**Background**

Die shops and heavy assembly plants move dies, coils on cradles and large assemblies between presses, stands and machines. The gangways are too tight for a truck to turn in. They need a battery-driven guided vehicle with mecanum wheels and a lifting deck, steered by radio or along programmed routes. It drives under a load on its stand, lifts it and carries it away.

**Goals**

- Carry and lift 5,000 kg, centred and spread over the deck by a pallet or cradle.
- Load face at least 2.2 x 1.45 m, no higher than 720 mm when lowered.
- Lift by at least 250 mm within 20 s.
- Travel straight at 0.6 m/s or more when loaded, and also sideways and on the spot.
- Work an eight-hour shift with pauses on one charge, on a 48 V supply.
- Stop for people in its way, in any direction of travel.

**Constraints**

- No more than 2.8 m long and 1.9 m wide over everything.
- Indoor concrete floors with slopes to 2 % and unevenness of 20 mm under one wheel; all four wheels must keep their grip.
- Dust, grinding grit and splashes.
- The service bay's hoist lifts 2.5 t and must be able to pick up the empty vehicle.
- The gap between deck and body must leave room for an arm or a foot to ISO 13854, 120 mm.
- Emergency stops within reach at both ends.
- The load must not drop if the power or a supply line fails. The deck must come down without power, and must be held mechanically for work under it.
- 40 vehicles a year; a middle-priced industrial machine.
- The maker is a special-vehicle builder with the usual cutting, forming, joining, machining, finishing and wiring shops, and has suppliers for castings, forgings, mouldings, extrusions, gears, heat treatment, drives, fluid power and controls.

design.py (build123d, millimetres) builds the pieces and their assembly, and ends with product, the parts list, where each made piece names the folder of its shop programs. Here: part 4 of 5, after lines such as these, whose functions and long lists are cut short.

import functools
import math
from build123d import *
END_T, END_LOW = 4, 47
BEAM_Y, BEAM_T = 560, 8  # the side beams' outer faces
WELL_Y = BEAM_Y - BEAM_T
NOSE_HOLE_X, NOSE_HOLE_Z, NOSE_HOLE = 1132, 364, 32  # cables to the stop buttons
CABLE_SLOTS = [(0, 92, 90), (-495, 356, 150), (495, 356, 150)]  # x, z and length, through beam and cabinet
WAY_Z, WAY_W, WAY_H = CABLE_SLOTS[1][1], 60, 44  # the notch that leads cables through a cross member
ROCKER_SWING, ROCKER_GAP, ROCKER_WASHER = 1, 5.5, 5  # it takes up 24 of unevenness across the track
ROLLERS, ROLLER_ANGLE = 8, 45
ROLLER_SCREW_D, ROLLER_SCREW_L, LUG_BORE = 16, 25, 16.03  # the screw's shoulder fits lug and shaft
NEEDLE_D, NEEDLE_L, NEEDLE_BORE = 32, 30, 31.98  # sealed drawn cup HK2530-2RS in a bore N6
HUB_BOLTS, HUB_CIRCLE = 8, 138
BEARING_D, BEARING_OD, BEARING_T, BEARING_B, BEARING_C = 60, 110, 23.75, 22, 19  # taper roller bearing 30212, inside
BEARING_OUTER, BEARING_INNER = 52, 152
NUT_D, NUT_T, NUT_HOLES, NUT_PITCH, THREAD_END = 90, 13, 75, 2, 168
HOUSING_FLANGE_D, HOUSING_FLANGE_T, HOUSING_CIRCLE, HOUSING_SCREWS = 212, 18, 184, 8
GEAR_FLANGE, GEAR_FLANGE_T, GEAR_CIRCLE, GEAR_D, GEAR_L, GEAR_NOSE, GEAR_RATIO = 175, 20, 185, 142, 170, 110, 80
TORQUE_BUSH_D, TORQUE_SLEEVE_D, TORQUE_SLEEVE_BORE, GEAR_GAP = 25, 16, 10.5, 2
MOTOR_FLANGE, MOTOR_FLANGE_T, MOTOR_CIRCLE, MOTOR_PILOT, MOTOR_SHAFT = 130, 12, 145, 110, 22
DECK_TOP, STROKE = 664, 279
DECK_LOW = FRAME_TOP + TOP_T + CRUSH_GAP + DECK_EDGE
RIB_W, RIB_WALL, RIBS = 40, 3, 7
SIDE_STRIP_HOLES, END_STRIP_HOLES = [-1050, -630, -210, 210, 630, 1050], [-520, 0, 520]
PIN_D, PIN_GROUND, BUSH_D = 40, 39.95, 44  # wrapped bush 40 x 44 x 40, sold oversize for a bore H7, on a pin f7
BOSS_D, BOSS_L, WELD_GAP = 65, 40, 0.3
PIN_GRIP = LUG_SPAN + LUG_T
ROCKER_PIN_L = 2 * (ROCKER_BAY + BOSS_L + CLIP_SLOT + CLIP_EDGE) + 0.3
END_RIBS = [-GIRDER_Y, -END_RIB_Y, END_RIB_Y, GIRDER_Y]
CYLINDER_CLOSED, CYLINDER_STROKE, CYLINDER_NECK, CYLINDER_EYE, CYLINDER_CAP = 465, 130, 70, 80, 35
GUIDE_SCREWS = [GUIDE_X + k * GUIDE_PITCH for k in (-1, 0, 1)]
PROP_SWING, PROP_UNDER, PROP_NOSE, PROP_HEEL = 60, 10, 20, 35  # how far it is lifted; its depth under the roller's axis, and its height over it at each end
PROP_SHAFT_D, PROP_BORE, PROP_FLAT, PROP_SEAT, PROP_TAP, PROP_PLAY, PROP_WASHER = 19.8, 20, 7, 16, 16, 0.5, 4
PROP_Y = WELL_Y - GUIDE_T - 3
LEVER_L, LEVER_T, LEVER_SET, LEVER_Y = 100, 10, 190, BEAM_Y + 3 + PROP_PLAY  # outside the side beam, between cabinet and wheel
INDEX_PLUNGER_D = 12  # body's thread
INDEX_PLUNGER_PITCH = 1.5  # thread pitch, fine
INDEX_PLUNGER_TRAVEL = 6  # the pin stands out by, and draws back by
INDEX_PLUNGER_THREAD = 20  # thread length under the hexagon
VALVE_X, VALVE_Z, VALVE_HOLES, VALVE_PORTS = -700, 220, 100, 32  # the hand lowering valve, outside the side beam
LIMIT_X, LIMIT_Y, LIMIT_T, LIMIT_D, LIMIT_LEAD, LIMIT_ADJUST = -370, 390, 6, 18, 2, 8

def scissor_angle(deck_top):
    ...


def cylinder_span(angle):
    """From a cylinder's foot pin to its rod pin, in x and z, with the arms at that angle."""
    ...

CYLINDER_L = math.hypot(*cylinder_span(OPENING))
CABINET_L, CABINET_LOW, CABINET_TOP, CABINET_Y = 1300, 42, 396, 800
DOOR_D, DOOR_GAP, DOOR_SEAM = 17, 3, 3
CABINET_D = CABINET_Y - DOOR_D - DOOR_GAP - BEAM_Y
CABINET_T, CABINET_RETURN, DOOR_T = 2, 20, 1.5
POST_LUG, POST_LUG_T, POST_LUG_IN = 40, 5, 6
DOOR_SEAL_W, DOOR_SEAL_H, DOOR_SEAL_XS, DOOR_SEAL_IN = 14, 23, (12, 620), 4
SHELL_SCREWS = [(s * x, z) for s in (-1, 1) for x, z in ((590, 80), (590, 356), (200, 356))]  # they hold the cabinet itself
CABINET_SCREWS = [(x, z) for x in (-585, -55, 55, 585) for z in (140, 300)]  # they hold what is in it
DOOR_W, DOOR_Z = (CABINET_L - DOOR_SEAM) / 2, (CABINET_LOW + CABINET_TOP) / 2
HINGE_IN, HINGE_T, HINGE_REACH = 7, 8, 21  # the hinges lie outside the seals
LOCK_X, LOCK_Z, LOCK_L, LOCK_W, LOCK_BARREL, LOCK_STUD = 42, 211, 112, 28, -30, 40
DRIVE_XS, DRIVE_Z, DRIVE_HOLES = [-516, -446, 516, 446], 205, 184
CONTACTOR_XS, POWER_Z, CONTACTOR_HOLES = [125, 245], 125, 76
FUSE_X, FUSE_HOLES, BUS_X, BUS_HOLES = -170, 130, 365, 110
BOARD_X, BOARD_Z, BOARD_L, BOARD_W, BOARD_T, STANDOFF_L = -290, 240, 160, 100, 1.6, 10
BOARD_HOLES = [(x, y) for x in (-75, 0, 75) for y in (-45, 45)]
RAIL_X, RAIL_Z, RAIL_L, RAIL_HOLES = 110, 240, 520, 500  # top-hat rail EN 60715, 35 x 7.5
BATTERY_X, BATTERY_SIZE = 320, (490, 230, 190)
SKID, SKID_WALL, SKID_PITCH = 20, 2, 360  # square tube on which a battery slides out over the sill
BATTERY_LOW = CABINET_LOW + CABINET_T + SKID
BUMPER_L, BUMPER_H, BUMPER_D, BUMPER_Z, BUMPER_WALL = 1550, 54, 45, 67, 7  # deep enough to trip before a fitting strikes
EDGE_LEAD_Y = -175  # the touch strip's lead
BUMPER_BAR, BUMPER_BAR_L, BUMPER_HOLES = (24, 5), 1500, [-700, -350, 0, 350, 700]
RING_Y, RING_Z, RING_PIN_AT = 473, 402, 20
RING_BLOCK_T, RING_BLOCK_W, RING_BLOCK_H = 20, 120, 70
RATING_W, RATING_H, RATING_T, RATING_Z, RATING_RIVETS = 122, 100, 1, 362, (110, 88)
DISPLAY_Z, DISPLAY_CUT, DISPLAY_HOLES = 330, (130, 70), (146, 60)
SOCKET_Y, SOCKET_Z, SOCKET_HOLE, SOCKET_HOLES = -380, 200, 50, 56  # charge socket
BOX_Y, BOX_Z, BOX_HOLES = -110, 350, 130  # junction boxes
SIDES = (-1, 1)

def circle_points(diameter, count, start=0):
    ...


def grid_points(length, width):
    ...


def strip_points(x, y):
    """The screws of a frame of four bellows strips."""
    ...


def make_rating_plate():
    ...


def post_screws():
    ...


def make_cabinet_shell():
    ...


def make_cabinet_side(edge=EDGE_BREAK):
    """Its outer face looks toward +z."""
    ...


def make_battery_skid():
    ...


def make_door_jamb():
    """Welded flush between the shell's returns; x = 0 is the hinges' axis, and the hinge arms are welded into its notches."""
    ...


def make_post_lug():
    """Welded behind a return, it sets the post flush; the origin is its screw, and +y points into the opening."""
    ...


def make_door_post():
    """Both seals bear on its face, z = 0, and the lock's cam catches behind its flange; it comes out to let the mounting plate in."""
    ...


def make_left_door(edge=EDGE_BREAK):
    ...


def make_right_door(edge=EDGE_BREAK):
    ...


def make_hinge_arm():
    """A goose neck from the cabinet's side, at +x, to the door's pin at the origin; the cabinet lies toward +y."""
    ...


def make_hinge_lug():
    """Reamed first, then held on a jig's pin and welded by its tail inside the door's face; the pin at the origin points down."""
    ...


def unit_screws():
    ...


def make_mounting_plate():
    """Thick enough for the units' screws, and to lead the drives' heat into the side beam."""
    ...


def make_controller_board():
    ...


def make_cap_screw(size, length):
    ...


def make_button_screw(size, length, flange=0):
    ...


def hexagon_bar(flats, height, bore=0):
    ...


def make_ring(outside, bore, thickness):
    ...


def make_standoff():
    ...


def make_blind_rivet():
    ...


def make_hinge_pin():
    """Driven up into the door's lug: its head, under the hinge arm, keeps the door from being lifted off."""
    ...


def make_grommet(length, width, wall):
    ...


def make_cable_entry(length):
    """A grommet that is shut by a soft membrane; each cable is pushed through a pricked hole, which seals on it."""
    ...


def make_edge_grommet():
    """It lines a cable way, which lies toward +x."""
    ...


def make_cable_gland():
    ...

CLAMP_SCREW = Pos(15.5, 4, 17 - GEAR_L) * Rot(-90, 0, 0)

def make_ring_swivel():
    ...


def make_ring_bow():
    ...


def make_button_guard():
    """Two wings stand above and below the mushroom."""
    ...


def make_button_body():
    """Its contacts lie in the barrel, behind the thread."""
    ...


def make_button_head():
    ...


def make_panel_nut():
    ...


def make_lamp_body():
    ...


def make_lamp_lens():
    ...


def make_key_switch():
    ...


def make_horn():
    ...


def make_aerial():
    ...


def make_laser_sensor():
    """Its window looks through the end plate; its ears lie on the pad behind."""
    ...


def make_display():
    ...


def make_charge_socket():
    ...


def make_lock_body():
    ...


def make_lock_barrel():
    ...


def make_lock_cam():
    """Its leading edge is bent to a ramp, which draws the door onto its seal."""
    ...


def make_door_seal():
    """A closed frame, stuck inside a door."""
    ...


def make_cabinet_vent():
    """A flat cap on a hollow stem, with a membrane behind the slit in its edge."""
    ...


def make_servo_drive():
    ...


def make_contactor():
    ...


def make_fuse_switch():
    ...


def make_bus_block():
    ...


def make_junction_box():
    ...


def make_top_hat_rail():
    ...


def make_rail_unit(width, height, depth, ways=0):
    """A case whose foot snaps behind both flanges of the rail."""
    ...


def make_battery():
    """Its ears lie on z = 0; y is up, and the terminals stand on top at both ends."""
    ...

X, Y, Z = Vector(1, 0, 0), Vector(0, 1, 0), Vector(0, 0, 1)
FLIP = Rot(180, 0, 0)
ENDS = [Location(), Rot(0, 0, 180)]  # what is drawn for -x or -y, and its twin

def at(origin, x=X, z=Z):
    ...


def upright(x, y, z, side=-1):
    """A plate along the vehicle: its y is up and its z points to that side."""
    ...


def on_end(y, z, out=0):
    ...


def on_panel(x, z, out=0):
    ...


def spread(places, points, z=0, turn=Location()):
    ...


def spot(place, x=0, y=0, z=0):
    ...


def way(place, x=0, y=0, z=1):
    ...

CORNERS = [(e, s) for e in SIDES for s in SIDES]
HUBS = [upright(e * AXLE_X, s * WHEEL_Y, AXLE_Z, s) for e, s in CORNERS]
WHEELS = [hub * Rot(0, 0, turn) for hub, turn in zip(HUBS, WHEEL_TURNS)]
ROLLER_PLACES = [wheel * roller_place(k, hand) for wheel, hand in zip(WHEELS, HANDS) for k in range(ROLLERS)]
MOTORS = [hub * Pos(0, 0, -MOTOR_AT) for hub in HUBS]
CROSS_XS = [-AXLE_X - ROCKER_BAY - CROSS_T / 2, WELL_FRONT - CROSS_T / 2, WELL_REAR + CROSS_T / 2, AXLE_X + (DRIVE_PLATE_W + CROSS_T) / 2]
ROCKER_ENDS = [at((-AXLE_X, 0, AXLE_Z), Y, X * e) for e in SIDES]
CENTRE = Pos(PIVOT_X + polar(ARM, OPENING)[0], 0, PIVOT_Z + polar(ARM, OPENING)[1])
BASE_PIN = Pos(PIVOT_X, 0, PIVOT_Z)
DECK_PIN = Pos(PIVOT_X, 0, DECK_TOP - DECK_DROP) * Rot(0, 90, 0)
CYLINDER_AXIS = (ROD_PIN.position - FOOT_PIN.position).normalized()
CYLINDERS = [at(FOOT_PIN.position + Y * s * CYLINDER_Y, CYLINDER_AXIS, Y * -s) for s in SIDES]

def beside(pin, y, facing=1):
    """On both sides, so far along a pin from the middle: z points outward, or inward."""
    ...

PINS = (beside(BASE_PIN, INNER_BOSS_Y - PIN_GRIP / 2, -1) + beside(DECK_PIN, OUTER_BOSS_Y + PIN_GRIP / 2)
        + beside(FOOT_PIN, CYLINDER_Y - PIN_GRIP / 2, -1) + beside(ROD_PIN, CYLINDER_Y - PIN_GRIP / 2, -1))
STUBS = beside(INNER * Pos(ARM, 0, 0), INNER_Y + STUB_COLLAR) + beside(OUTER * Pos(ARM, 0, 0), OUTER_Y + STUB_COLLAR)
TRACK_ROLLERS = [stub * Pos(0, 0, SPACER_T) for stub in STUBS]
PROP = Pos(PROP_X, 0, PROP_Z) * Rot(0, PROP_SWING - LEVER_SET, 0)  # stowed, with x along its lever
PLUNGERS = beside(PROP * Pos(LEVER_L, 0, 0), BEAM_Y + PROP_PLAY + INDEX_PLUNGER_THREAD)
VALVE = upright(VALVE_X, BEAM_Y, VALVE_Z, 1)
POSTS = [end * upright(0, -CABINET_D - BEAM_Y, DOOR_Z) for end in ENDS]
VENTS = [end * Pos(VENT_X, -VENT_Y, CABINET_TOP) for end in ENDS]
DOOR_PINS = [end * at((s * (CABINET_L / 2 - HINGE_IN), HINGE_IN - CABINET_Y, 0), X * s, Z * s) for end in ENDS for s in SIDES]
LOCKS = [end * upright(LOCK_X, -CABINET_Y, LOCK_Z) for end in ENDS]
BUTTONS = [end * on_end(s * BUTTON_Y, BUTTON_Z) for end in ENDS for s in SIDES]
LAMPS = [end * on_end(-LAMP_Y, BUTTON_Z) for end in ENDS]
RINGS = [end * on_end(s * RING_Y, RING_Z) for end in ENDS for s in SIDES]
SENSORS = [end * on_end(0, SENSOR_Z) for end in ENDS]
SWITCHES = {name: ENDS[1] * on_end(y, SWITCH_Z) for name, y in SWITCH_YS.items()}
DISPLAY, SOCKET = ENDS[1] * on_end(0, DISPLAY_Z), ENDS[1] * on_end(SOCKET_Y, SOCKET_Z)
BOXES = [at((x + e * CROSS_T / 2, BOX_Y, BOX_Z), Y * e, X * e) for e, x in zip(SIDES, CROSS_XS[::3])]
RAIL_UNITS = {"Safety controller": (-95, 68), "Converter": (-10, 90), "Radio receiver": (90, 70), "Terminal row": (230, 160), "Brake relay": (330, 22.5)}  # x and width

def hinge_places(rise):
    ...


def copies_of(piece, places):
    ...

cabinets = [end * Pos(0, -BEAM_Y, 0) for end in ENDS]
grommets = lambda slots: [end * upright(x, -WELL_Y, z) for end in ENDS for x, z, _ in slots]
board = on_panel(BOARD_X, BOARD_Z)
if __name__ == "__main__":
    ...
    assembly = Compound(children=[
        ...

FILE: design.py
        *copies_of(make_ring_swivel(), RINGS),  # Lifting ring swivel
        *copies_of(make_ring_bow(), RINGS),  # Lifting ring bow
        *copies_of(make_button_guard(), BUTTONS),  # Stop button guard
        *copies_of(make_button_body(), [button * Pos(0, 0, 1) for button in BUTTONS]),  # Stop button body
        *copies_of(make_button_head(), [button * Pos(0, 0, 1) for button in BUTTONS]),  # Stop button head
        *copies_of(make_lamp_body(), LAMPS),  # Lamp body
        *copies_of(make_lamp_lens(), LAMPS),  # Lamp lens
        *copies_of(make_panel_nut(), [place * Pos(0, 0, -END_T) * FLIP for place in BUTTONS + LAMPS + list(SWITCHES.values())]
                   + [lock * Pos(0, LOCK_BARREL, -DOOR_T) * FLIP for lock in LOCKS] + [vent * Pos(0, 0, -CABINET_T) * FLIP for vent in VENTS]),  # Panel nut
        *copies_of(make_laser_sensor(), SENSORS),  # Laser sensor
        on_end(0, RATING_Z) * make_rating_plate(),  # Rating plate-1
        *copies_of(make_blind_rivet(), spread([on_end(0, RATING_Z)], grid_points(*RATING_RIVETS), RATING_T)),  # Rating plate rivet
        SWITCHES["key"] * make_key_switch(),  # Key switch-1
        SWITCHES["horn"] * make_horn(),  # Horn-1
        SWITCHES["aerial"] * make_aerial(),  # Aerial-1
        DISPLAY * make_display(),  # Display-1
        SOCKET * make_charge_socket(),  # Charge socket-1
        *copies_of(make_button_screw(4, 10), spread([DISPLAY], grid_points(*DISPLAY_HOLES), 5) + spread([SOCKET], grid_points(SOCKET_HOLES, SOCKET_HOLES), 5)),  # Fitting screw, thread lock
        *copies_of(make_junction_box(), BOXES),  # Junction box
        *copies_of(make_grommet(NOSE_HOLE, NOSE_HOLE, BEAM_T), [upright(e * NOSE_HOLE_X, s * WELL_Y, NOSE_HOLE_Z, s) for e, s in CORNERS]),  # Round grommet
        *copies_of(make_edge_grommet(), [at((x, s * WELL_Y, WAY_Z), Y * -s, X) for s in SIDES for x in CROSS_XS if s < 0 or x > 0]),  # Edge grommet
        *copies_of(make_cable_gland(), [end * on_end(EDGE_LEAD_Y, BUMPER_Z, -END_T) * FLIP for end in ENDS]),  # Cable gland
        # Cabinets: controls at -y, battery at +y
        *copies_of(make_cabinet_shell(), cabinets),  # Cabinet shell
        *copies_of(make_cabinet_side(), [cabinet * at((s * (CABINET_L - CABINET_T) / 2, -CABINET_D / 2, DOOR_Z), Y * s, X * s) for cabinet in cabinets for s in SIDES]),  # Cabinet side
        *copies_of(make_door_jamb(), [cabinet * upright(s * (CABINET_L / 2 - HINGE_IN), CABINET_T / 2 - CABINET_D, 0, -s) for cabinet in cabinets for s in SIDES]),  # Door jamb
        *copies_of(make_post_lug(), [post * Pos(x, y, -CABINET_T - POST_LUG_T / 2) * side for post in POSTS for (x, y), side in zip(post_screws(), (Location(), FLIP))]),  # Post lug
        *copies_of(make_cabinet_vent(), VENTS),  # Cabinet vent
        *copies_of(make_battery_skid(), [at((e * BATTERY_X + s * SKID_PITCH / 2, BEAM_Y + CABINET_D / 2, BATTERY_LOW - SKID / 2), Y) for e, s in CORNERS]),  # Battery skid
        *copies_of(make_button_screw(8, 10, flange=17.8), spread([end * upright(0, -BEAM_Y, 0) for end in ENDS], SHELL_SCREWS, CABINET_T)
                   + spread([VALVE], circle_points(VALVE_HOLES, 2, 90), 3)),  # Flange screw, thread lock
        *copies_of(make_door_post(), POSTS),  # Door post
        *copies_of(make_button_screw(5, 8), spread(POSTS, post_screws())),  # Post screw, thread lock
        *copies_of(make_door_seal(), spread(POSTS, [(s * sum(DOOR_SEAL_XS) / 2, 0) for s in SIDES], DOOR_D + DOOR_GAP - DOOR_T)),  # Door seal
        *copies_of(make_hinge_arm(), hinge_places(-HINGE_T / 2)),  # Hinge arm
        *copies_of(make_left_door(), [end * upright(-(DOOR_W + DOOR_SEAM) / 2, -CABINET_Y, DOOR_Z) for end in ENDS]),  # Left door
        *copies_of(make_right_door(), [end * upright((DOOR_W + DOOR_SEAM) / 2, -CABINET_Y, DOOR_Z) for end in ENDS]),  # Right door
        *copies_of(make_hinge_lug(), hinge_places(HINGE_T / 2)),  # Hinge lug
        *copies_of(make_hinge_pin(), [Pos(place.position) for place in hinge_places(-HINGE_T - 0.5)]),  # Hinge pin
        *copies_of(make_lock_body(), LOCKS),  # Door lock body
        *copies_of(make_lock_barrel(), [lock * Pos(0, LOCK_BARREL, 0) for lock in LOCKS]),  # Door lock barrel
        *copies_of(make_lock_cam(), [lock * Pos(0, LOCK_BARREL, 0) for lock in LOCKS]),  # Door lock cam
        *copies_of(hexagon_bar(8, 4.7, 5), [lock * Pos(0, LOCK_STUD, -DOOR_T) * FLIP for lock in LOCKS]),  # Door lock nut
        *copies_of(make_cable_entry(CABLE_SLOTS[0][2]), grommets(CABLE_SLOTS[:1])),  # Short grommet
        *copies_of(make_cable_entry(CABLE_SLOTS[1][2]), grommets(CABLE_SLOTS[1:])),  # Long grommet
        on_panel(0, 0) * make_mounting_plate(),  # Mounting plate-1
        *copies_of(make_ring(16, 8.4, 1.6), [on_panel(x, z) for x, z in CABINET_SCREWS]),  # Cabinet washer
        *copies_of(make_cap_screw(8, 20), [on_panel(x, z, 1.6) for x, z in CABINET_SCREWS]),  # Cabinet screw
        *copies_of(make_servo_drive(), [on_panel(x, DRIVE_Z) for x in DRIVE_XS]),  # Servo drive
        *copies_of(make_contactor(), [on_panel(x, POWER_Z) for x in CONTACTOR_XS]),  # Main contactor
        on_panel(FUSE_X, POWER_Z) * make_fuse_switch(),  # Fuse isolator-1
        on_panel(BUS_X, POWER_Z) * make_bus_block(),  # Distribution block-1
        on_panel(RAIL_X, RAIL_Z) * make_top_hat_rail(),  # Top-hat rail-1
        on_panel(RAIL_UNITS["Safety controller"][0], RAIL_Z) * make_rail_unit(RAIL_UNITS["Safety controller"][1], 96, 115, 12),  # Safety controller-1
        on_panel(RAIL_UNITS["Converter"][0], RAIL_Z) * make_rail_unit(RAIL_UNITS["Converter"][1], 96, 115, 4),  # Converter-1
        on_panel(RAIL_UNITS["Radio receiver"][0], RAIL_Z) * make_rail_unit(RAIL_UNITS["Radio receiver"][1], 90, 65, 4),  # Radio receiver-1
        on_panel(RAIL_UNITS["Terminal row"][0], RAIL_Z) * make_rail_unit(RAIL_UNITS["Terminal row"][1], 60, 50, 20),  # Terminal row-1
        on_panel(RAIL_UNITS["Brake relay"][0], RAIL_Z) * make_rail_unit(RAIL_UNITS["Brake relay"][1], 96, 115, 4),  # Brake relay-1
        *copies_of(make_cap_screw(5, 10), [on_panel(x, z, 3) for x, z in unit_screws()] + spread(BOXES, circle_points(BOX_HOLES, 2), 3)),  # Unit screw, thread lock
        *copies_of(make_cap_screw(5, 8), spread([on_panel(RAIL_X, RAIL_Z)], circle_points(RAIL_HOLES, 2), 1)),  # Rail screw, thread lock
        *copies_of(make_standoff(), spread([board], BOARD_HOLES)),  # Board standoff
        board * Pos(0, 0, STANDOFF_L) * make_controller_board(),  # Controller board-1
        *copies_of(make_cap_screw(3, 6), spread([board], BOARD_HOLES, STANDOFF_L + BOARD_T)),  # Board screw, thread lock
        *copies_of(make_battery(), [upright(s * BATTERY_X, BEAM_Y + CABINET_T, 0, 1) for s in SIDES]),  # Battery
        *copies_of(make_cap_screw(8, 14), [upright(x, BEAM_Y + CABINET_T + 3, z, 1) for x, z in CABINET_SCREWS]),  # Battery screw, thread lock
    ])


    def n(piece, *numbers):
        return [f"{piece}-{k}" for k in numbers]

    def first(piece, count):
        return n(piece, *range(1, count + 1))

    def nth(piece, number, each=1):
        """The copies of a piece that belong to one of several like units."""
        return n(piece, *range((number - 1) * each + 1, number * each + 1))

    def made(material, finish, *names):
        return {name: {"folder": name.lower().replace(" ", "_"), "material": material, "finish": finish} for name in names}

    def bought(what, material, finish, grams, *threads):
        return {"bought": what, "material": material, "finish": finish, "grams": grams} | ({"threads": list(threads)} if threads else {})

    def thread(male, d, pitch, z0, z1, x=0, y=0):
        return {"male": male, "d": d, "pitch": pitch, "from": [x, y, z0], "to": [x, y, z1]}

    S235, S355, DC01 = "mild steel S235", "structural steel S355", "steel DC01"
    YELLOW, DARK, WHITE, GREY = "#f7b000 paint", "#26272a paint", "#f4f4f2 paint", "#9aa09a paint"
    MOTOR = "brushless servo motor 48 V 1.5 kW, 4.8 N m at 3000 rpm, with spring brake 24 V 8 N m and encoder 1024 lines"
    GEARBOX = f"shaft-mounted planetary gearbox {GEAR_RATIO}:1, size 142, hollow shaft 50, 650 N m, torque flange with four eyes {TORQUE_BUSH_D} H8"
    TORQUE_BUSH = "bonded rubber-metal bush for M10, 25 x 20/24, 2 kN/mm radial"
    OUTER_BEARING = "taper roller bearing 32014 X, 70 x 110 x 25"
    BEARING = "taper roller bearing 30212, 60 x 110 x 23.75"
    CYLINDER = f"single-acting hydraulic cylinder 100/56 x {CYLINDER_STROKE}, eyes 40 wide bored {BUSH_D} H7 for bushes, 180 bar, with breather and hose-burst valve"
    STOP = "one-piece low-profile emergency stop button 22 mm, 40 mm head standing 33 high, twist release, 2 NC"
    RING = "swivel lifting ring M16, 1.5 t"
    LAMP = "LED signal lamp 22 mm, 24 V 0.5 W"
    LOCK = "flush cabinet lock 112 x 28 with cam"
    PLUNGER = "index plunger M12x1.5, pin 6, travel 6, no rest position"
    BARREL = thread(True, 22, 1.5, 0, -20)
    STRIP_SCREW, FOOT_SCREW, POST_SCREW, PACK_SCREW, UNIT_SCREW, BATTERY_SCREW, SENSOR_SCREW, KEEPER_SCREW, BOARD_SCREW, CAP_SCREW, PROP_SCREW, BUMPER_SCREW, FITTING_SCREW, FLANGE_SCREW, RAIL_SCREW = (
        f"{place} screw, thread lock" for place in ("Strip", "Foot", "Post", "Pack", "Unit", "Battery", "Sensor", "Keeper", "Board", "Cap", "Prop", "Bumper", "Fitting", "Flange", "Rail"))
    pieces = {
        **made(S355, YELLOW, "Side beam", "Cross member", "Ring block", "Drive plate", "Base lug", "Track", "Rocker cheek", "Pin boss", "Bush boss", "Stub axle",
               "Rocker stop", "Stop block", "Prop block", "Prop boss", "Top frame", "Guard bar", "Guard return", "Guard foot"),
        **made(S235, YELLOW, "Floor plate", "Front plate", "Rear plate", "Top rail", "Left fender", "Right fender", "Sensor pad", "Pump pad",
               "Encoder pad", "Limit bracket", "Cable hook", "Cable duct", "Cable bridge", "Rocker tray", "Guard tab", "Toe skirt", "Deck side", "Deck end"),
        **made(S355, YELLOW, "Inner arm", "Outer arm", "Inner torque tube", "Outer torque tube", "Inner tie tube", "Outer tie tube", "Cylinder lug", "Track guide",
               "Centre boss", "Centre tube", "Centre eye"),
        **made(S355, DARK, "Deck plate", "Deck girder", "Deck rib", "Deck lug", "Roller channel", "Outrigger", "End rib"),
        **made(S235, DARK, "Wire anchor", "Side hanger", "End hanger", "Side strip", "End strip"),
        **made(S355, "red paint", "Service prop", "Prop shaft", "Prop lever"),
        **made(S235, "zinc steel", "Pin keeper", "Centre keeper", "Bumper bar"),
        **made(S235, "#8d9195 paint", "Clamp ring"),
        **made("steel C45", "blackened steel", "Track roller"),
        **made("alloy steel 42CrMo4", "bright steel", "Wheel shaft"),
        **made("hardened shaft steel", "ground steel", "Roller shaft", "Pivot pin", "Centre pin", "Rocker pin"),
        **made("cast iron", GREY, "Hub housing"),
        **made("ductile iron", GREY, "Left wheel half", "Right wheel half"),
        **made("steel C45", "phosphated steel", "Roller core"),
        **made("rubber", "#5b4f2c plastic", "Roller tread"),  # polyurethane rubber, 95 Shore A, cured on its core
        **made("rubber EPDM", "black rubber", "Bumper", "Skirt lip"),
        **made("stainless steel 304", "stainless steel", "Centre cap", "Rating plate"),
        **made(DC01, WHITE, "Cabinet shell", "Cabinet side", "Door jamb", "Door post", "Left door", "Right door"),
        **made(S235, WHITE, "Post lug", "Battery skid"),
        **made(S355, WHITE, "Hinge arm", "Hinge lug"),
        **made("aluminium 5052-H32", "aluminium", "Mounting plate"),
        **made("FR4", "green board", "Controller board"),
        **{name: {"bought": size} for name, size in {
            "Housing screw": "ISO4762 M12x40", "Gearbox screw": "ISO4762 M10x45", "Motor screw": "ISO4762 M8x25", "Wheel dowel": "ISO2338 10x20", "Hub washer": "ISO7089 M12",
            "Hub bolt": "ISO4017 M12x50", CAP_SCREW: "ISO10642 M3x8", KEEPER_SCREW: "ISO4762 M10x25", "Guide screw": "ISO4762 M8x25", PACK_SCREW: "ISO4762 M8x14",
            SENSOR_SCREW: "ISO4762 M6x12", STRIP_SCREW: "ISO7380 M5x10", "Tab screw": "ISO7380 M5x16", FOOT_SCREW: "ISO4762 M8x16", BUMPER_SCREW: "ISO4762 M5x16",
            FITTING_SCREW: "ISO7380 M4x10", "Door lock nut": "ISO4032 M5", "Cabinet screw": "ISO4762 M8x20", UNIT_SCREW: "ISO4762 M5x10",
            BOARD_SCREW: "ISO4762 M3x6", "Coupling screw": "ISO4762 M5x16", POST_SCREW: "ISO7380 M5x8", BATTERY_SCREW: "ISO4762 M8x14",
            "Tab nut": "ISO7040 M5", "Buffer nut": "ISO7040 M8", "Cabinet washer": "ISO7089 M8", RAIL_SCREW: "ISO4762 M5x8", PROP_SCREW: "ISO4762 M8x20",
            "Index plunger nut": "ISO4035 M12x1.5"}.items()},
        "Rocker washer": bought("thrust washer 40 x 60 x 5, bronze", "bronze", "bronze", 68),
        "Pivot washer": bought("thrust washer 40 x 60 x 2.5, bronze", "bronze", "bronze", 34),
        "Centre washer": bought("thrust washer 60 x 85 x 2.5, bronze", "bronze", "bronze", 62),
        "Fork shim": bought("shim ring DIN 988, 40 x 50 x 1", "spring steel", "bright steel", 5),
        "Roller shim": bought("shim ring DIN 988, 17 x 24 x 0.3, picked from 0.1 to 0.5", "spring steel", "bright steel", 0.5),
        "Roller thrust washer": bought("thrust washer 25 x 42 x 2, oiled bronze", "bronze", "bronze", 15),
        "Rocker buffer": bought("rubber buffer 40 x 30 with a stud M8", "rubber", "black rubber", 65, thread(True, 8, 1.25, 0, -23)),
        "Hub bearing cup": bought(BEARING, "bearing steel 100Cr6", "ground steel", 290),
        "Hub bearing cone": bought(BEARING, "bearing steel 100Cr6", "ground steel", 590),
        "Outer bearing cup": bought(OUTER_BEARING, "bearing steel 100Cr6", "ground steel", 250),
        "Outer bearing cone": bought(OUTER_BEARING, "bearing steel 100Cr6", "ground steel", 590),
        "Hub seal": bought("rotary shaft seal 110 x 130 x 12, type A, nbr", "rubber", "black rubber", 100),
        "Inner hub seal": bought("rotary shaft seal 90 x 110 x 12, type A, nbr", "rubber", "black rubber", 80),
        "Torque bush": bought(TORQUE_BUSH, "rubber", "black rubber", 16),
        "Torque bush sleeve": bought(TORQUE_BUSH, "steel", "zinc steel", 21),
        "Bearing lock nut": bought("round shaft nut M60x2 with six face holes, an axial locking screw and a plain ground rim, 90 x 13", "steel", "blackened steel", 340, thread(False, BEARING_D, NUT_PITCH, 0, NUT_T)),
        "Shaft key": bought("parallel key DIN 6885 A 14 x 9 x 80", "steel C45", "bright steel", 76),
        "Gearbox case": bought(GEARBOX, "steel", "dark grey paint", 10500, *[thread(False, 8, 1.25, -GEAR_L, 18 - GEAR_L, x, y) for x, y in circle_points(MOTOR_CIRCLE, 4, 45)]),
        "Gearbox output": bought(GEARBOX, "steel", "bright steel", 5000),
        "Gearbox input": bought(GEARBOX, "steel", "bright steel", 450, {"male": False, "d": 5, "pitch": 0.8, "from": spot(CLAMP_SCREW, z=-5), "to": spot(CLAMP_SCREW, z=-18)}),
        "Motor stator": bought(MOTOR, "aluminium, steel and copper", "black paint", 5600),
        "Motor rotor": bought(MOTOR, "steel", "bright steel", 2900),
        "Motor brake": bought(MOTOR, "steel", "black paint", 1500),
        "Motor encoder": bought(MOTOR, "aluminium", "black paint", 300),
        "Roller needle bearing": bought("drawn cup needle bearing HK2530-2RS, 25 x 32 x 30, sealed and greased, C 25 kN, C0 45 kN", "bearing steel 100Cr6", "bright steel", 47),
        "Roller screw": bought("low head shoulder screw 16 x 25, M12, 12.9, with thread lock", "steel", "blackened steel", 72, thread(True, 12, 1.75, -ROLLER_SCREW_L, -ROLLER_SCREW_L - 18)),
        FLANGE_SCREW: bought("flanged button head screw ISO 7380-2 M8x10, 10.9", "steel", "blackened steel", 9, thread(True, 8, 1.25, 0, -10)),
        "Hinge pin": bought("round head grooved pin ISO 8746, 5 x 16", "steel", "zinc steel", 3.5),
        "Centre bush": bought("wrapped composite bush 60 x 65 x 60", "mild steel strip with sintered bronze and PTFE lining", "tin-plated steel", 220),
        "Pivot bush": bought("wrapped composite bush 40 x 44 x 40", "mild steel strip with sintered bronze and PTFE lining", "tin-plated steel", 79),
        "Circlip": bought("shaft circlip DIN 471 40 x 1.75, groove 37.5 x 1.85", "spring steel", "blackened spring steel", 6) | {"flexible": True},
        "Cylinder barrel": bought(CYLINDER, "steel", "black paint", 15200),
        "Cylinder rod": bought(CYLINDER, "steel", "chrome", 10900),
        "Prop washer": bought("hardened heavy washer DIN 6340 M8, 8.4 x 23 x 4", "steel", "blackened steel", 11),
        "Index plunger body": bought(PLUNGER, "steel", "zinc steel", 16, thread(True, INDEX_PLUNGER_D, INDEX_PLUNGER_PITCH, -1, -INDEX_PLUNGER_THREAD)),
        "Index plunger pin": bought(PLUNGER, "steel pin, blackened, with a pa6 knob", "black", 16),
        "Hydraulic power pack": bought("hydraulic power pack 48 V 2.2 kW, 7.5 l/min, 125 bar, 6 l tank, with starter, relief, check, 24 V lowering valve and pressure-compensated lowering regulator 7.5 l/min",
                                       "steel and aluminium", "dark grey paint", 22000),
        "Hand lowering valve": bought("hand lowering valve 250 bar, throttled to 3 l/min, with a capped coupling M16x2 for a hand pump", "steel", "zinc steel", 1000),
        "Height encoder": bought("draw-wire encoder 24 V, 1000 mm, CANopen", "aluminium", "aluminium", 550),
        "Limit switch": bought("inductive proximity switch M18x1, 24 V, 8 mm", "brass", "nickel", 60, thread(True, LIMIT_D, 1, 19, -30)),
        "Limit switch nut": bought("hex lock nut M18x1, 24 across flats, 4 high", "brass", "nickel", 8, thread(False, LIMIT_D, 1, 0, 4)),
        "Bellows": bought("pleated lift table skirt 2384 x 1324, PVC-coated polyester fabric", "fabric", "black fabric", 7500),
        "Touch strip": bought("safety contact strip 1500 mm, 24 V, 8k2 end resistor", "rubber", "black rubber", 300),
        "Lifting ring swivel": bought(RING, "alloy steel", "#f7b000 paint", 520, thread(True, 16, 2, 0, -END_T - RING_BLOCK_T)),
        "Lifting ring bow": bought(RING, "alloy steel", "#b3200f paint", 380),
        "Stop button guard": bought("guard collar for a 22 mm emergency stop button", "pa6", "#f7b000 plastic", 14),
        "Stop button body": bought(STOP, "pa6", "black plastic", 32, thread(True, 22, 1.5, -0.5, -13)),
        "Stop button head": bought(STOP, "pa6", "red plastic", 14),
        "Lamp body": bought(LAMP, "pa6", "#6e1a12 plastic", 18, BARREL, thread(False, 16, 1, 5, -3)),
        "Lamp lens": bought(LAMP, "PC", "white plastic", 3, thread(True, 16, 1, 5, -1)),
        "Panel nut": bought("hex lock nut M22x1.5, 27 across flats, 5 high", "brass", "nickel", 10, thread(False, 22, 1.5, 0, 5)),
        "Laser sensor": bought("laser obstacle sensor 24 V 3 W, 4 m, switched fields, two safety outputs", "aluminium", "black plastic", 280),
        "Rating plate rivet": bought("blind rivet ISO 15977, 3.2 x 8, with its mandrel", "aluminium", "aluminium", 0.4) | {"set": True},
        "Key switch": bought("key selector switch 22 mm, off - on - reset with spring return, two contacts, 60 V 1 A", "pa6", "chrome", 60, BARREL),
        "Horn": bought("panel buzzer 22 mm, 24 V 0.5 W, 90 dB", "pa6", "black plastic", 25, BARREL),
        "Aerial": bought("puck aerial 2.4 GHz, M22 stud", "ABS", "black plastic", 60, BARREL),
        "Display": bought("LED status display 24 V 3 W, CAN", "ABS", "black plastic", 260),
        "Charge socket": bought("charge socket 48 V 50 A with cap", "pa6", "black plastic", 190),
        "Junction box": bought("sensor junction box 24 V, 8 ways", "pa6", "grey plastic", 240),
        "Round grommet": bought("rubber grommet for a hole of 32, wall 8", "rubber", "black rubber", 7) | {"flexible": True},
        "Short grommet": bought("oval rubber membrane grommet 90 x 48, wall 10, IP54", "rubber", "black rubber", 23) | {"flexible": True},
        "Long grommet": bought("oval rubber membrane grommet 150 x 48, wall 10, IP54", "rubber", "black rubber", 37) | {"flexible": True},
        "Edge grommet": bought("rubber grommet strip for a wall of 10", "rubber", "black rubber", 9) | {"flexible": True},
        "Cable gland": bought("cable gland M8x1.25 for 3 to 5 mm", "brass", "nickel", 7, thread(True, 8, 1.25, 0, -END_T)),
        "Door lock body": bought(LOCK, "zinc", "#8d9195 paint", 120, thread(True, 22, 1.5, 0, -12, 0, LOCK_BARREL), thread(True, 5, 0.8, 0, -10, 0, LOCK_STUD)),
        "Door lock barrel": bought(LOCK, "zinc", "chrome", 25),
        "Door lock cam": bought(LOCK, "steel", "zinc steel", 15),
        "Door seal": bought("self-adhesive hollow EPDM door seal 14 x 23, joined to a frame 608 x 346", "rubber EPDM", "black rubber", 150),
        "Cabinet vent": bought("flat membrane vent M22x1.5, IP65", "pa6", "#8f8872 plastic", 8, thread(True, 22, 1.5, 0, -10)),
        "Servo drive": bought("servo drive 48 V, 40 A, 80 A peak, CANopen, safe torque off, encoder output, brake output with a supply terminal of its own", "aluminium", "dark grey paint", 1100),
        "Main contactor": bought("DC contactor 48 V 300 A, coil 24 V, with precharge and mirror contact", "pa6", "black plastic", 450),
        "Fuse isolator": bought("battery isolator switch 48 V 300 A with main fuse 200 A and control fuse 10 A", "pa6", "red plastic", 520),
        "Distribution block": bought("two-pole distribution block 250 A with branch fuses 4 x 50 A and 80 A", "pa6", "grey plastic", 480),
        "Top-hat rail": bought("top-hat rail EN 60715, 35 x 7.5, 520 long", "steel", "zinc steel", 170),
        "Safety controller": bought("configurable safety controller 24 V: 20 inputs for contacts, 8k2 edges and scanners, speed and direction monitor for 4 axes, 6 safe outputs 2 A, 4 signal outputs", "pa6", "yellow plastic", 420),
        "Brake relay": bought("safety relay 24 V, two channels, force-guided contacts in series, 6 A DC-13, with feedback contact", "pa6", "yellow plastic", 170),
        "Converter": bought("DC-DC converter 48 V to 24 V 10 A, fused, with remote on-off", "aluminium", "aluminium", 900),
        "Radio receiver": bought("radio remote receiver 2.4 GHz, 24 V, CAN, with safe stop, enabling and override contacts", "pa6", "grey plastic", 260),
        "Terminal row": bought("row of 20 double-deck terminals 24 V 10 A", "pa6", "grey plastic", 300),
        "Board standoff": bought("brass board standoff M3 x 10 with a stud", "brass", "brass", 2.2, thread(True, 3, 0.5, 0, -6), thread(False, 3, 0.5, STANDOFF_L, 3)),
        "Battery": bought("lithium iron phosphate battery 48 V 100 Ah with BMS, fuse, charge port fused 63 A, thermistors and two handles", "steel", "#2b3f63 paint", 42000),
    }

    # ---- What moves as one
    FOUR, TWO = range(1, 5), range(1, 3)
    END_PLATES = ["Front plate-1", "Rear plate-1"]
    HALVES = {1: nth("Left wheel half", 1, 2), 2: nth("Right wheel half", 1, 2), 3: nth("Right wheel half", 2, 2), 4: nth("Left wheel half", 2, 2)}
    rollers_of = lambda w: range((w - 1) * ROLLERS + 1, w * ROLLERS + 1)
    units = lambda number, counts: [copy for piece, each in counts.items() for copy in nth(piece, number, each)]
    pins = lambda *numbers: [copy for k in numbers for copy in units(k, {"Pivot pin": 1, "Pin keeper": 1, KEEPER_SCREW: 2})]
    centre_pin = lambda k: [f"Centre pin-{k}", f"Centre keeper-{k}", *nth(KEEPER_SCREW, len(PINS) + k, 2)]
    DRIVE_UNIT = {"Drive plate": 1, "Hub housing": 1, "Housing screw": HOUSING_SCREWS, "Hub bearing cup": 1, "Outer bearing cup": 1, "Hub seal": 1, "Inner hub seal": 1, "Gearbox case": 1, "Gearbox screw": 4,
                  "Torque bush": 4, "Torque bush sleeve": 4, "Motor stator": 1, "Motor brake": 1, "Motor encoder": 1, "Motor screw": 4}
    WHEEL_UNIT = {"Wheel shaft": 1, "Hub bearing cone": 1, "Outer bearing cone": 1, "Bearing lock nut": 1, "Shaft key": 1, "Gearbox output": 1, "Wheel dowel": 2, "Roller shaft": ROLLERS, "Roller shim": ROLLERS,
                  "Roller thrust washer": 2 * ROLLERS, "Roller screw": 2 * ROLLERS, "Clamp ring": 1, "Hub washer": HUB_BOLTS, "Hub bolt": HUB_BOLTS, "Centre cap": 1, CAP_SCREW: 3}
    STRIP_SCREWS = len(strip_points(0, 0))
    DOORS = [(f"{hand} door {k}", f"{hand.title()} door-{k}", 2 * k - 1 + i) for k in TWO for i, hand in enumerate(("left", "right"))]  # body, copy, number of its hinges
    bodies = {
        "chassis": ["Floor plate-1"],
        "rocker": [*first("Rocker cheek", 2), "Rocker tray-1", *n("Bush boss", 5, 6), *n("Pivot bush", 5, 6), *units(1, DRIVE_UNIT), *units(2, DRIVE_UNIT)],
        **{f"wheel {w}": HALVES[w] + units(w, WHEEL_UNIT) for w in FOUR},
        **{f"rotor {w}": units(w, {"Motor rotor": 1, "Gearbox input": 1, "Coupling screw": 1}) for w in FOUR},
        **{f"roller {r}": units(r, {"Roller core": 1, "Roller tread": 1, "Roller needle bearing": 2}) for w in FOUR for r in rollers_of(w)},
        "inner frame": [*first("Inner arm", 2), "Inner torque tube-1", *first("Inner tie tube", 2), *nth("Cylinder lug", 2, 4), *first("Bush boss", 2), *first("Pivot bush", 2),
                        *units(1, {"Stub axle": 2, "Pivot washer": 2, "Circlip": 2, "Centre boss": 2, "Centre tube": 1, "Centre bush": 4}), *pins(7, 8)],
        "outer frame": [*first("Outer arm", 2), "Outer torque tube-1", "Outer tie tube-1", *first("Cylinder lug", 4), *n("Bush boss", 3, 4), *n("Pivot bush", 3, 4), *first("Centre eye", 2),
                        *units(2, {"Stub axle": 2, "Pivot washer": 2, "Circlip": 2}), *first("Centre washer", 2), *centre_pin(1), *centre_pin(2), *pins(5, 6)],
        **{f"track roller {k}": [f"Track roller-{k}", f"Pivot bush-{6 + k}"] for k in FOUR},
        **{f"{part} {k}": [f"Cylinder {part}-{k}", f"Pivot bush-{bush + k}"] for k in TWO for part, bush in (("barrel", 10), ("rod", 12))},
        "deck": [*units(1, {"Deck plate": 2, "Deck side": 2, "Deck end": 2, "Deck girder": 2, "Deck rib": RIBS, "Outrigger": 2 * RIBS, "End rib": 2 * len(END_RIBS), "Deck lug": 4,
                            "Roller channel": 2, "Wire anchor": 1, "Side hanger": 2, "End hanger": 2}), *units(2, {"Side strip": 2, "End strip": 2, STRIP_SCREW: STRIP_SCREWS}), *pins(3, 4),
                 *n("Fork shim", 3, 4)],
        **{f"prop {k}": units(k, dict.fromkeys(("Service prop", "Prop shaft", "Prop lever", "Prop washer", PROP_SCREW, "Index plunger body", "Index plunger nut"), 1)) for k in TWO},
        **{f"plunger {k}": [f"Index plunger pin-{k}"] for k in TWO},
        **{body: [door, *units(k, {"Hinge lug": 2, "Hinge pin": 2, "Door seal": 1})] + ([] if k % 2 else [f"Door lock body-{k // 2}", f"Door lock nut-{k // 2}", f"Panel nut-{9 + k // 2}"]) for body, door, k in DOORS},
        **{f"lock {k}": units(k, {"Door lock barrel": 1, "Door lock cam": 1}) for k in TWO},
        **{f"ring {k}": [f"Lifting ring bow-{k}"] for k in FOUR},
        **{f"stop button {k}": [f"Stop button head-{k}"] for k in FOUR},
    }

    # ---- Joins
    joined = lambda how, copy, *others: [[copy, other, how] for other in others]
    weld = functools.partial(joined, "weld")
    paired = lambda how, copies, others: [[a, b, how] for a, b in zip(copies, others, strict=True)]
    FENDERS = [["Left fender-1", "Right fender-1"], ["Left fender-2", "Right fender-2"]]
    joins = [
        *weld("Floor plate-1", *n("Cross member", 2, 3), *first("Base lug", 4), *first("Track", 2), "Pump pad-1", "Encoder pad-1", "Limit bracket-1", *first("Cable bridge", 3)),
        *[j for k in TWO for j in weld(f"Side beam-{k}", "Floor plate-1", *first("Cross member", 4), *END_PLATES, f"Top rail-{k}", *first("Top frame", 2), f"Rocker stop-{k}", f"Track-{k}",
                                       *n("Ring block", k, 5 - k), f"Cable hook-{k}", f"Prop boss-{k}")], *weld("Side beam-1", "Cable duct-1"),
        *[j for k in TWO for j in weld(f"Prop block-{k}", f"Track-{k}", "Cross member-3")],
        *[j for k in TWO for j in weld(END_PLATES[k - 1], *nth("Ring block", k, 2), f"Sensor pad-{k}", f"Top frame-{k}", *FENDERS[k - 1])],
        *[j for k in TWO for j in weld(f"Top frame-{k}", *first("Top rail", 2), *FENDERS[k - 1])],
        *[j for k in TWO for j in weld(f"Cross member-{k}", f"Pin boss-{k}", *nth("Stop block", k, 2))], *weld("Cross member-2", *first("Base lug", 4)),
        *weld("Cross member-3", *n("Drive plate", 3, 4), *first("Track", 2)), *weld("Cross member-4", *n("Drive plate", 3, 4)),

        *[j for k in TWO for j in weld(f"Rocker cheek-{k}", *first("Drive plate", 2), "Rocker tray-1", f"Bush boss-{4 + k}")], *weld("Rocker tray-1", *first("Drive plate", 2)),
        *[j for k in TWO for j in weld(f"Inner arm-{k}", "Inner torque tube-1", *first("Inner tie tube", 2), f"Bush boss-{k}", f"Centre boss-{k}", f"Stub axle-{k}")],
        *weld("Centre tube-1", *first("Centre boss", 2)), *paired("weld", first("Prop shaft", 2), first("Prop lever", 2)),
        *[j for k in TWO for j in weld(f"Outer arm-{k}", "Outer torque tube-1", "Outer tie tube-1", f"Bush boss-{2 + k}", f"Centre eye-{k}", f"Stub axle-{2 + k}")],
        *weld("Outer torque tube-1", *first("Cylinder lug", 4)), *weld("Inner torque tube-1", *nth("Cylinder lug", 2, 4)),
        *weld("Deck plate-1", "Deck plate-2"), *weld("Deck rib-5", "Wire anchor-1"),
        *[j for k in TWO for j in weld(f"Deck plate-{k}", *first("Deck side", 2), f"Deck end-{k}", *first("Deck girder", 2), *n("Deck rib", *range(3 * k - 2, 3 * k + 2)), *nth("End rib", k, 4))],
        *[j for k in TWO for j in weld(f"Deck girder-{k}", *first("Deck rib", RIBS), *nth("Outrigger", k, RIBS), *nth("Deck lug", k, 2), f"Roller channel-{k}")],
        *[j for k in TWO for piece in ("Deck side", "Side hanger") for j in weld(f"{piece}-{k}", *nth("Outrigger", k, RIBS))],
        *[j for k in TWO for j in weld(f"Deck end-{k}", *first("Deck side", 2), *nth("End rib", k, 4)) + weld(f"End hanger-{k}", *nth("End rib", k, 4))],
        *[j for k in FOUR for j in weld(f"Guard bar-{k}", f"Guard tab-{k}", f"Guard return-{k}") + weld(f"Guard return-{k}", f"Guard foot-{k}")],
        *[j for k in TWO for j in weld(f"Toe skirt-{k}", f"Guard bar-{2 + k}", f"Guard return-{2 + k}")],
        *[j for k in TWO for j in weld(f"Cabinet shell-{k}", *units(k, {"Cabinet side": 2, "Door jamb": 2, "Post lug": 2}))], *weld("Cabinet shell-2", *first("Battery skid", 4)),
        *[j for _, door, k in DOORS for j in weld(f"Cabinet side-{k}", *nth("Hinge arm", k, 2)) + weld(door, *nth("Hinge lug", k, 2))],
        *[j for k in FOUR for j in weld(f"Door jamb-{k}", f"Cabinet side-{k}", *nth("Hinge arm", k, 2))],
        *paired("press", first("Hinge pin", 8), first("Hinge lug", 8)),
        *paired("press", first("Pivot bush", 14), first("Bush boss", 6) + first("Track roller", 4) + first("Cylinder barrel", 2) + first("Cylinder rod", 2)),
        *paired("press", first("Centre bush", 4), 2 * first("Centre boss", 2)),
        *[j for w in FOUR for j in joined("press", f"Hub housing-{w}", f"Hub bearing cup-{w}", f"Outer bearing cup-{w}", f"Hub seal-{w}", f"Inner hub seal-{w}")],
        *[j for w in FOUR for j in joined("press", f"Wheel shaft-{w}", f"Hub bearing cone-{w}", f"Outer bearing cone-{w}") + joined("press", f"Gearbox case-{w}", *nth("Torque bush", w, 4))],
        *[j for w in FOUR for half in HALVES[w] for j in joined("press", half, *nth("Wheel dowel", w, 2))],
        *paired("clamp", first("Gearbox input", 4), first("Motor rotor", 4)),
        *[j for w in FOUR for r in rollers_of(w) for j in joined("overmould", f"Roller tread-{r}", f"Roller core-{r}") + joined("press", f"Roller core-{r}", *nth("Roller needle bearing", r, 2))],
        *paired("glue", first("Touch strip", 2) + first("Skirt lip", 2) + first("Door seal", 4), first("Bumper bar", 2) + first("Toe skirt", 2) + [door for _, door, _ in DOORS]),
        *joined("snap", "Top-hat rail-1", *[f"{name}-1" for name in RAIL_UNITS]),
    ]

    # ---- Joints
    def joint(kind, name, on, moves, place, axis, **more):
        return {"name": name, "type": kind, "on": on, "moves": moves, "at": spot(place), "axis": tuple(axis), **more}

    hinge = functools.partial(joint, "hinge")
    LIFT = [round(math.hypot(*cylinder_span(scissor_angle(top))) - CYLINDER_L, 2) for top in (DECK_LOW, DECK_LOW + STROKE)]
    RAISED = {"lift": LIFT[1]}
    DOOR_SWING = 113  # the notch in the door's rim meets the hinge arm
    DECK_TILT = 3  # the deck is hooked onto its rollers with its pinned end lifted over the horns
    carrier = lambda w: "rocker" if w < 3 else "chassis"
    joints = [
        # The rocker is passive: the floor under its two wheels sets it
        hinge("rocker", "chassis", "rocker", ROCKER_ENDS[1], X, range=[-ROCKER_SWING, ROCKER_SWING], holds_by="load"),
        *[hinge(f"wheel {w}", carrier(w), f"wheel {w}", HUBS[w - 1] * Pos(0, 0, -(BEARING_OUTER + BEARING_INNER) / 2), Y) for w in FOUR],
        *[hinge(f"rotor {w}", carrier(w), f"rotor {w}", MOTORS[w - 1], Y) for w in FOUR],
        *[hinge(f"roller {r}", f"wheel {w}", f"roller {r}", ROLLER_PLACES[r - 1], way(ROLLER_PLACES[r - 1])) for w in FOUR for r in rollers_of(w)],
        hinge("base pivot", "chassis", "inner frame", BASE_PIN, Y),
        hinge("centre pivot", "inner frame", "outer frame", CENTRE, Y),
        hinge("deck pivot", "outer frame", "deck", DECK_PIN, Y),
        *[hinge(f"track roller {k}", "inner frame" if k < 3 else "outer frame", f"track roller {k}", TRACK_ROLLERS[k - 1] * Pos(0, 0, BOSS_L / 2), Y) for k in FOUR],
        *[hinge(f"cylinder foot {k}", "outer frame", f"barrel {k}", CYLINDERS[k - 1], Y) for k in TWO],
        joint("slide", "lift", "barrel 1", "rod 1", CYLINDERS[0] * Pos(CYLINDER_L / 2, 0, 0), CYLINDER_AXIS, range=LIFT),
        joint("slide", "second cylinder", "barrel 2", "rod 2", CYLINDERS[1] * Pos(CYLINDER_L / 2, 0, 0), CYLINDER_AXIS),
        *[hinge(f"prop {k}", "chassis", f"prop {k}", beside(PROP, (PROP_Y + LEVER_Y) / 2)[k - 1], -Y, range=[0, PROP_SWING], after=RAISED | {f"plunger {k}": INDEX_PLUNGER_TRAVEL},
                holds_by=[f"Index plunger pin-{k}", f"Side beam-{k}"]) for k in TWO],
        *[joint("slide", f"plunger {k}", f"prop {k}", f"plunger {k}", PLUNGERS[k - 1], way(PLUNGERS[k - 1]), range=[0, INDEX_PLUNGER_TRAVEL],
                holds_by=[f"Index plunger pin-{k}", f"Index plunger body-{k}"]) for k in TWO],
        *[hinge(body, "chassis", body, Pos(0, 0, DOOR_Z) * DOOR_PINS[k - 1], way(DOOR_PINS[k - 1]), range=[0, DOOR_SWING], holds_by="hand",
                after={f"lock {(k + 1) // 2}": 90} | ({f"right door {(k + 1) // 2}": 90} if k % 2 else {})) for body, _, k in DOORS],
        *[hinge(f"lock {k}", f"right door {k}", f"lock {k}", LOCKS[k - 1] * Pos(0, LOCK_BARREL, 0), way(LOCKS[k - 1]), range=[0, 90], holds_by=[f"Door lock barrel-{k}", f"Door lock body-{k}"]) for k in TWO],
        *[hinge(f"ring {k}", "chassis", f"ring {k}", RINGS[k - 1] * Pos(0, 0, RING_PIN_AT), Y, slack=True) for k in FOUR],
        *[joint("slide", f"stop button {k}", "chassis", f"stop button {k}", BUTTONS[k - 1] * Pos(0, 0, 10), way(BUTTONS[k - 1], 0, 0, -1), range=[0, 5],
                holds_by=[f"Stop button head-{k}", f"Stop button body-{k}"]) for k in FOUR],
    ]
    loops = [  # the rollers of the other side run in their channel and track likewise
        {"type": "slot", "between": ["deck", "track roller 1"], "at": spot(TRACK_ROLLERS[0], z=BOSS_L / 2), "axis": Y, "along": X},
        {"type": "slot", "between": ["chassis", "track roller 3"], "at": spot(TRACK_ROLLERS[2], z=BOSS_L / 2), "axis": Y, "along": X},
        *[{"between": [f"rod {k}", "inner frame"], "at": spot(CYLINDERS[k - 1], CYLINDER_L), "axis": Y} for k in TWO],
    ]

    # ---- Order of assembly
    def put(copies, heading, travel):
        return {"put": [copies] if isinstance(copies, str) else copies, "from": tuple(heading), "travel": travel}

    def led(copies, *moves):
        return {"put": [copies] if isinstance(copies, str) else copies, "path": [tuple(move) for move in moves]}

    def group(name, start, *steps):
        return {"group": name, "steps": [{"put": [start] if isinstance(start, str) else start}, *steps]}

    out = lambda place, x=0, y=0, z=1: Vector(way(place, x, y, z))
    both = list(zip(TWO, (-Y, Y)))
    ends = list(zip(TWO, (-X, X)))

    def kept(copies, place, travel, *way_in):
        (pin, keeper, *screws), axis = copies, out(place)
        return [put(pin, axis, travel), led(keeper, out(place, -1, 0, 0) * 8, axis * 100, *way_in), led(screws, axis * 100, *way_in)]

    def pinned(k, *way_in):
        return kept(pins(k), PINS[k - 1], PIN_GRIP + 5, *way_in)

    def propped(k, side):
        return [led(f"Track guide-{k}", X * 25, Z * 400), led(nth("Guide screw", k, len(GUIDE_SCREWS)), -side * 40, Z * 60, side * 15, Z * 400),
                group(f"plunger {k}", [f"Index plunger body-{k}", f"Index plunger pin-{k}"], put(f"Index plunger nut-{k}", -side, 25)),
                group(f"lever {k}", f"Prop shaft-{k}", put(f"Prop lever-{k}", side, 15), put(f"@plunger {k}", side, 20)), put(f"@lever {k}", side, 70),
                led(f"Service prop-{k}", -side * (PROP_SEAT + PROP_PLAY), Z * 140, side * 20, Z * 400), put(f"Prop washer-{k}", -side, 160), put(f"{PROP_SCREW}-{k}", -side, 160)]

    def gearmotor(w):
        """The gearbox slides onto the wheel shaft, and its bushes are screwed down where they then stand."""
        inward = -out(HUBS[w - 1])
        return [group(f"gearbox {w}", units(w, {"Gearbox case": 1, "Gearbox output": 1, "Gearbox input": 1}), put(units(w, {"Torque bush": 4, "Torque bush sleeve": 4}), -inward, 30)),
                led(f"@gearbox {w}", inward * 100, Z * 350), led(nth("Gearbox screw", w, 4), inward * 200, Z * 350),
                led(units(w, {"Motor stator": 1, "Motor rotor": 1, "Motor brake": 1, "Motor encoder": 1}), inward * 40, Z * 350), led(nth("Motor screw", w, 4), inward * 260, Z * 350),
                put(f"Coupling screw-{w}", Z, 90)]

    def hub(w):
        """Each cone is pressed on by a sleeve on its own ring, while the shaft stands on its flange: no force passes through the rollers."""
        axis = out(HUBS[w - 1])
        return [group(f"housing {w}", f"Hub housing-{w}", put(f"Outer bearing cup-{w}", axis, 50), put(f"Hub bearing cup-{w}", -axis, 50), put(f"Hub seal-{w}", axis, 20)),
                group(f"hub {w}", f"Wheel shaft-{w}", put(f"Outer bearing cone-{w}", -axis, 215), put(f"@housing {w}", -axis, 240), put(f"Hub bearing cone-{w}", -axis, 140),
                      put(f"Inner hub seal-{w}", -axis, 115), put(f"Bearing lock nut-{w}", -axis, 115), put(f"Shaft key-{w}", out(WHEELS[w - 1], 1, 0, 0), 10)),
                put(f"@hub {w}", axis, 420), put(nth("Housing screw", w, HOUSING_SCREWS), axis, 45)]

    def at_both_ends(piece, r, travel=NEEDLE_L + 5):
        return [put(f"{piece}-{2 * r - i}", out(ROLLER_PLACES[r - 1]) * s, travel) for i, s in ((1, 1), (0, -1))]

    def roller(r):
        return [put(f"@roller {r}", out(ROLLER_PLACES[r - 1], 1, 0, 0), 100), *at_both_ends("Roller screw", r, 50)]

    def wheel(w):
        axis = out(HUBS[w - 1])
        built = [group(f"roller {r}", f"Roller core-{r}", put(f"Roller tread-{r}", out(ROLLER_PLACES[r - 1]), 220),  # it is cured round the core in its mould
                       *at_both_ends("Roller needle bearing", r), put(f"Roller shaft-{r}", out(ROLLER_PLACES[r - 1]), 220), *at_both_ends("Roller thrust washer", r),
                       put(f"Roller shim-{r}", -out(ROLLER_PLACES[r - 1]), 10)) for r in rollers_of(w)]
        return [*built, group(f"wheel {w}", HALVES[w][0], put(nth("Wheel dowel", w, 2), axis, 15), put(HALVES[w][1], axis, 30), *[step for r in rollers_of(w) for step in roller(r)]),
                put(f"@wheel {w}", axis, 280), put(f"Clamp ring-{w}", axis, 110), put(nth("Hub washer", w, HUB_BOLTS), axis, 100), put(nth("Hub bolt", w, HUB_BOLTS), axis, 150),
                put(f"Centre cap-{w}", axis, 100), put(nth(CAP_SCREW, w, 3), axis, 100)]

    def frame_ends(stubs):
        return [step for k in stubs for side in [out(STUBS[k - 1])] for step in (
            put(f"Pivot washer-{k}", side, 55), group(f"track roller {k}", f"Track roller-{k}", put(f"Pivot bush-{6 + k}", side, 45)), put(f"@track roller {k}", side, 55), put(f"Circlip-{k}", side, 10))]

    def end_fittings(k, side):
        from_below = lambda copies, clear: led(copies, -side * clear, -Z * 400)
        return [put(nth("Stop button guard", k, 2), side, 10), put(units(k, {"Stop button body": 2, "Stop button head": 2}), side, 50), put(units(k, {"Lamp body": 1, "Lamp lens": 1}), side, 50),
                put(n("Panel nut", 2 * k - 1, 2 * k, 4 + k), -side, 45),
                put(units(k, {"Lifting ring swivel": 2, "Lifting ring bow": 2}), side, 30),
                from_below(f"Laser sensor-{k}", 16), put(nth(SENSOR_SCREW, 1 + k, 2), -side, 15),
                led(f"Junction box-{k}", side * 10, -Z * 400), put(n(UNIT_SCREW, *[len(unit_screws()) + 2 * k - i for i in (0, 1)]), side, 15),
                group(f"bumper core {k}", f"Bumper bar-{k}", put(f"Touch strip-{k}", side, 10)), group(f"bumper {k}", f"Bumper-{k}", put(f"@bumper core {k}", Y, BUMPER_L)),
                put(f"@bumper {k}", side, 20), put([*nth(BUMPER_SCREW, k, len(BUMPER_HOLES)), f"Cable gland-{k}"], -side, 20)]

    def clamped(level, rise):
        """A frame of bellows strips; the lower one goes in over the folded skirt."""
        screws = iter(nth(STRIP_SCREW, level, STRIP_SCREWS))
        return [led(copies, rise, side * 300) for piece, holes, sides in (("Side strip", SIDE_STRIP_HOLES, both), ("End strip", END_STRIP_HOLES, ends)) for k, side in sides
                for copies in (f"{piece}-{2 * level - 2 + k}", [next(screws) for _ in holes])]

    def cabinet(k, side):
        along = out(ENDS[k - 1], 1, 0, 0)
        return [group(f"cabinet {k}", f"Cabinet shell-{k}", put(f"Cabinet side-{2 * k - 1}", -along, 10), put(f"Cabinet side-{2 * k}", along, 10),
                      put(nth("Door jamb", k, 2), side, 10), put(nth("Hinge arm", k, 4), side, 50), *[led(f"Post lug-{2 * k - i}", Z * s * 30, side * 30) for i, s in enumerate(SIDES)],
                      *[put(first("Battery skid", 4), Z, 20)] * (k == 2), put(f"Cabinet vent-{k}", Z, 15), led(f"Panel nut-{11 + k}", Z * -40, side * 200)),
                put(f"@cabinet {k}", side, 300), put(nth(FLANGE_SCREW, k, len(SHELL_SCREWS)), side, 230), put([f"Short grommet-{k}", *nth("Long grommet", k, 2)], side, 20)]

    def hung(body, door, k):
        side = both[(k - 1) // 2][1]
        lock = [] if k % 2 else [put(units(k // 2, {"Door lock body": 1, "Door lock barrel": 1}), side, 30), put([f"Panel nut-{9 + k // 2}", f"Door lock nut-{k // 2}"], -side, 30),
                                 put(f"Door lock cam-{k // 2}", -side, 10)]
        return [group(body, door, put(nth("Hinge lug", k, 2), -side, 25), *lock, put(f"Door seal-{k}", -side, 30)), led(nth("Hinge pin", k, 2), Z * -20, side * 40),
                led(f"@{body}", Z * (HINGE_T + 1), *([] if k % 2 else [side.cross(Z) * -21]), side * 40)]  # the door stands open while its lugs are pressed onto the pins

    def guard(k):
        e, s = CORNERS[k - 1]
        skirt = [put(f"Toe skirt-{k - 2}", -Z, 10), put(f"Skirt lip-{k - 2}", -Z, 40)] if e > 0 else []
        return [group(f"guard {k}", f"Guard bar-{k}", put(f"Guard return-{k}", -Y * s, 40), put(f"Guard tab-{k}", X * e, 10), put(f"Guard foot-{k}", -Y * s, 10), *skirt),
                put(f"@guard {k}", Y * s, 300), put(nth("Tab screw", k, 2), Y * s, 20), put(nth("Tab nut", k, 2), -Y * s, 10), put(nth(FOOT_SCREW, k, 2), Y * s, 20)]

    order = [
        {"put": ["Floor plate-1"]}, put(first("Side beam", 2), Z, 20), put(first("Cross member", 4), Z, 400), put(n("Drive plate", 3, 4), Z, 380),
        put("Pin boss-1", -X, 15), put("Pin boss-2", X, 15), put([*first("Base lug", 4), *first("Track", 2), "Pump pad-1", "Encoder pad-1", "Limit bracket-1", *first("Cable bridge", 3)], Z, 400),
        put(first("Prop block", 2), Z, 400), *[put(f"Prop boss-{k}", side, 50) for k, side in both],
        put(first("Rocker stop", 2) + first("Stop block", 4) + first("Ring block", 4) + first("Cable hook", 2) + ["Cable duct-1"], Z, 160),
        *[step for k, side in ends for step in (put(END_PLATES[k - 1], side, 100), led(f"Sensor pad-{k}", -side * 10, Z * 320))],
        put(first("Top rail", 2), Z, 40), put(first("Top frame", 2), Z, 20), put(FENDERS[0] + FENDERS[1], Z, 70),
        *[put(n("Round grommet", k, 2 + k), side, 15) for k, side in both], put(first("Edge grommet", 6), X, 20), put(first("Rocker buffer", 2), -Z, 30), put(first("Buffer nut", 2), Z, 20),
        *end_fittings(*ends[0]), *end_fittings(*ends[1]), put("Rating plate-1", -X, 10), put(first("Rating plate rivet", 4), -X, 15),
        put(["Key switch-1", "Horn-1", "Aerial-1", "Display-1", "Charge socket-1"], X, 70), put(n("Panel nut", 7, 8, 9), -X, 45), put(first(FITTING_SCREW, 8), X, 15),
        group("rocker", "Rocker tray-1", *[put(f"Rocker cheek-{k}", side, 10) for k, side in ends], *[put(f"Drive plate-{k}", side, 10) for k, side in both],
              *[put(f"{piece}-{4 + k}", side, 45) for piece in ("Bush boss", "Pivot bush") for k, side in ends]),
        put("@rocker", -Z, 300), put(first("Rocker washer", 2), -Z, 200), put("Rocker pin-1", X, ROCKER_PIN_L + 5), *[put(f"Circlip-{4 + k}", side, 10) for k, side in ends],
        *[step for w in FOUR for step in hub(w) + gearmotor(w)],
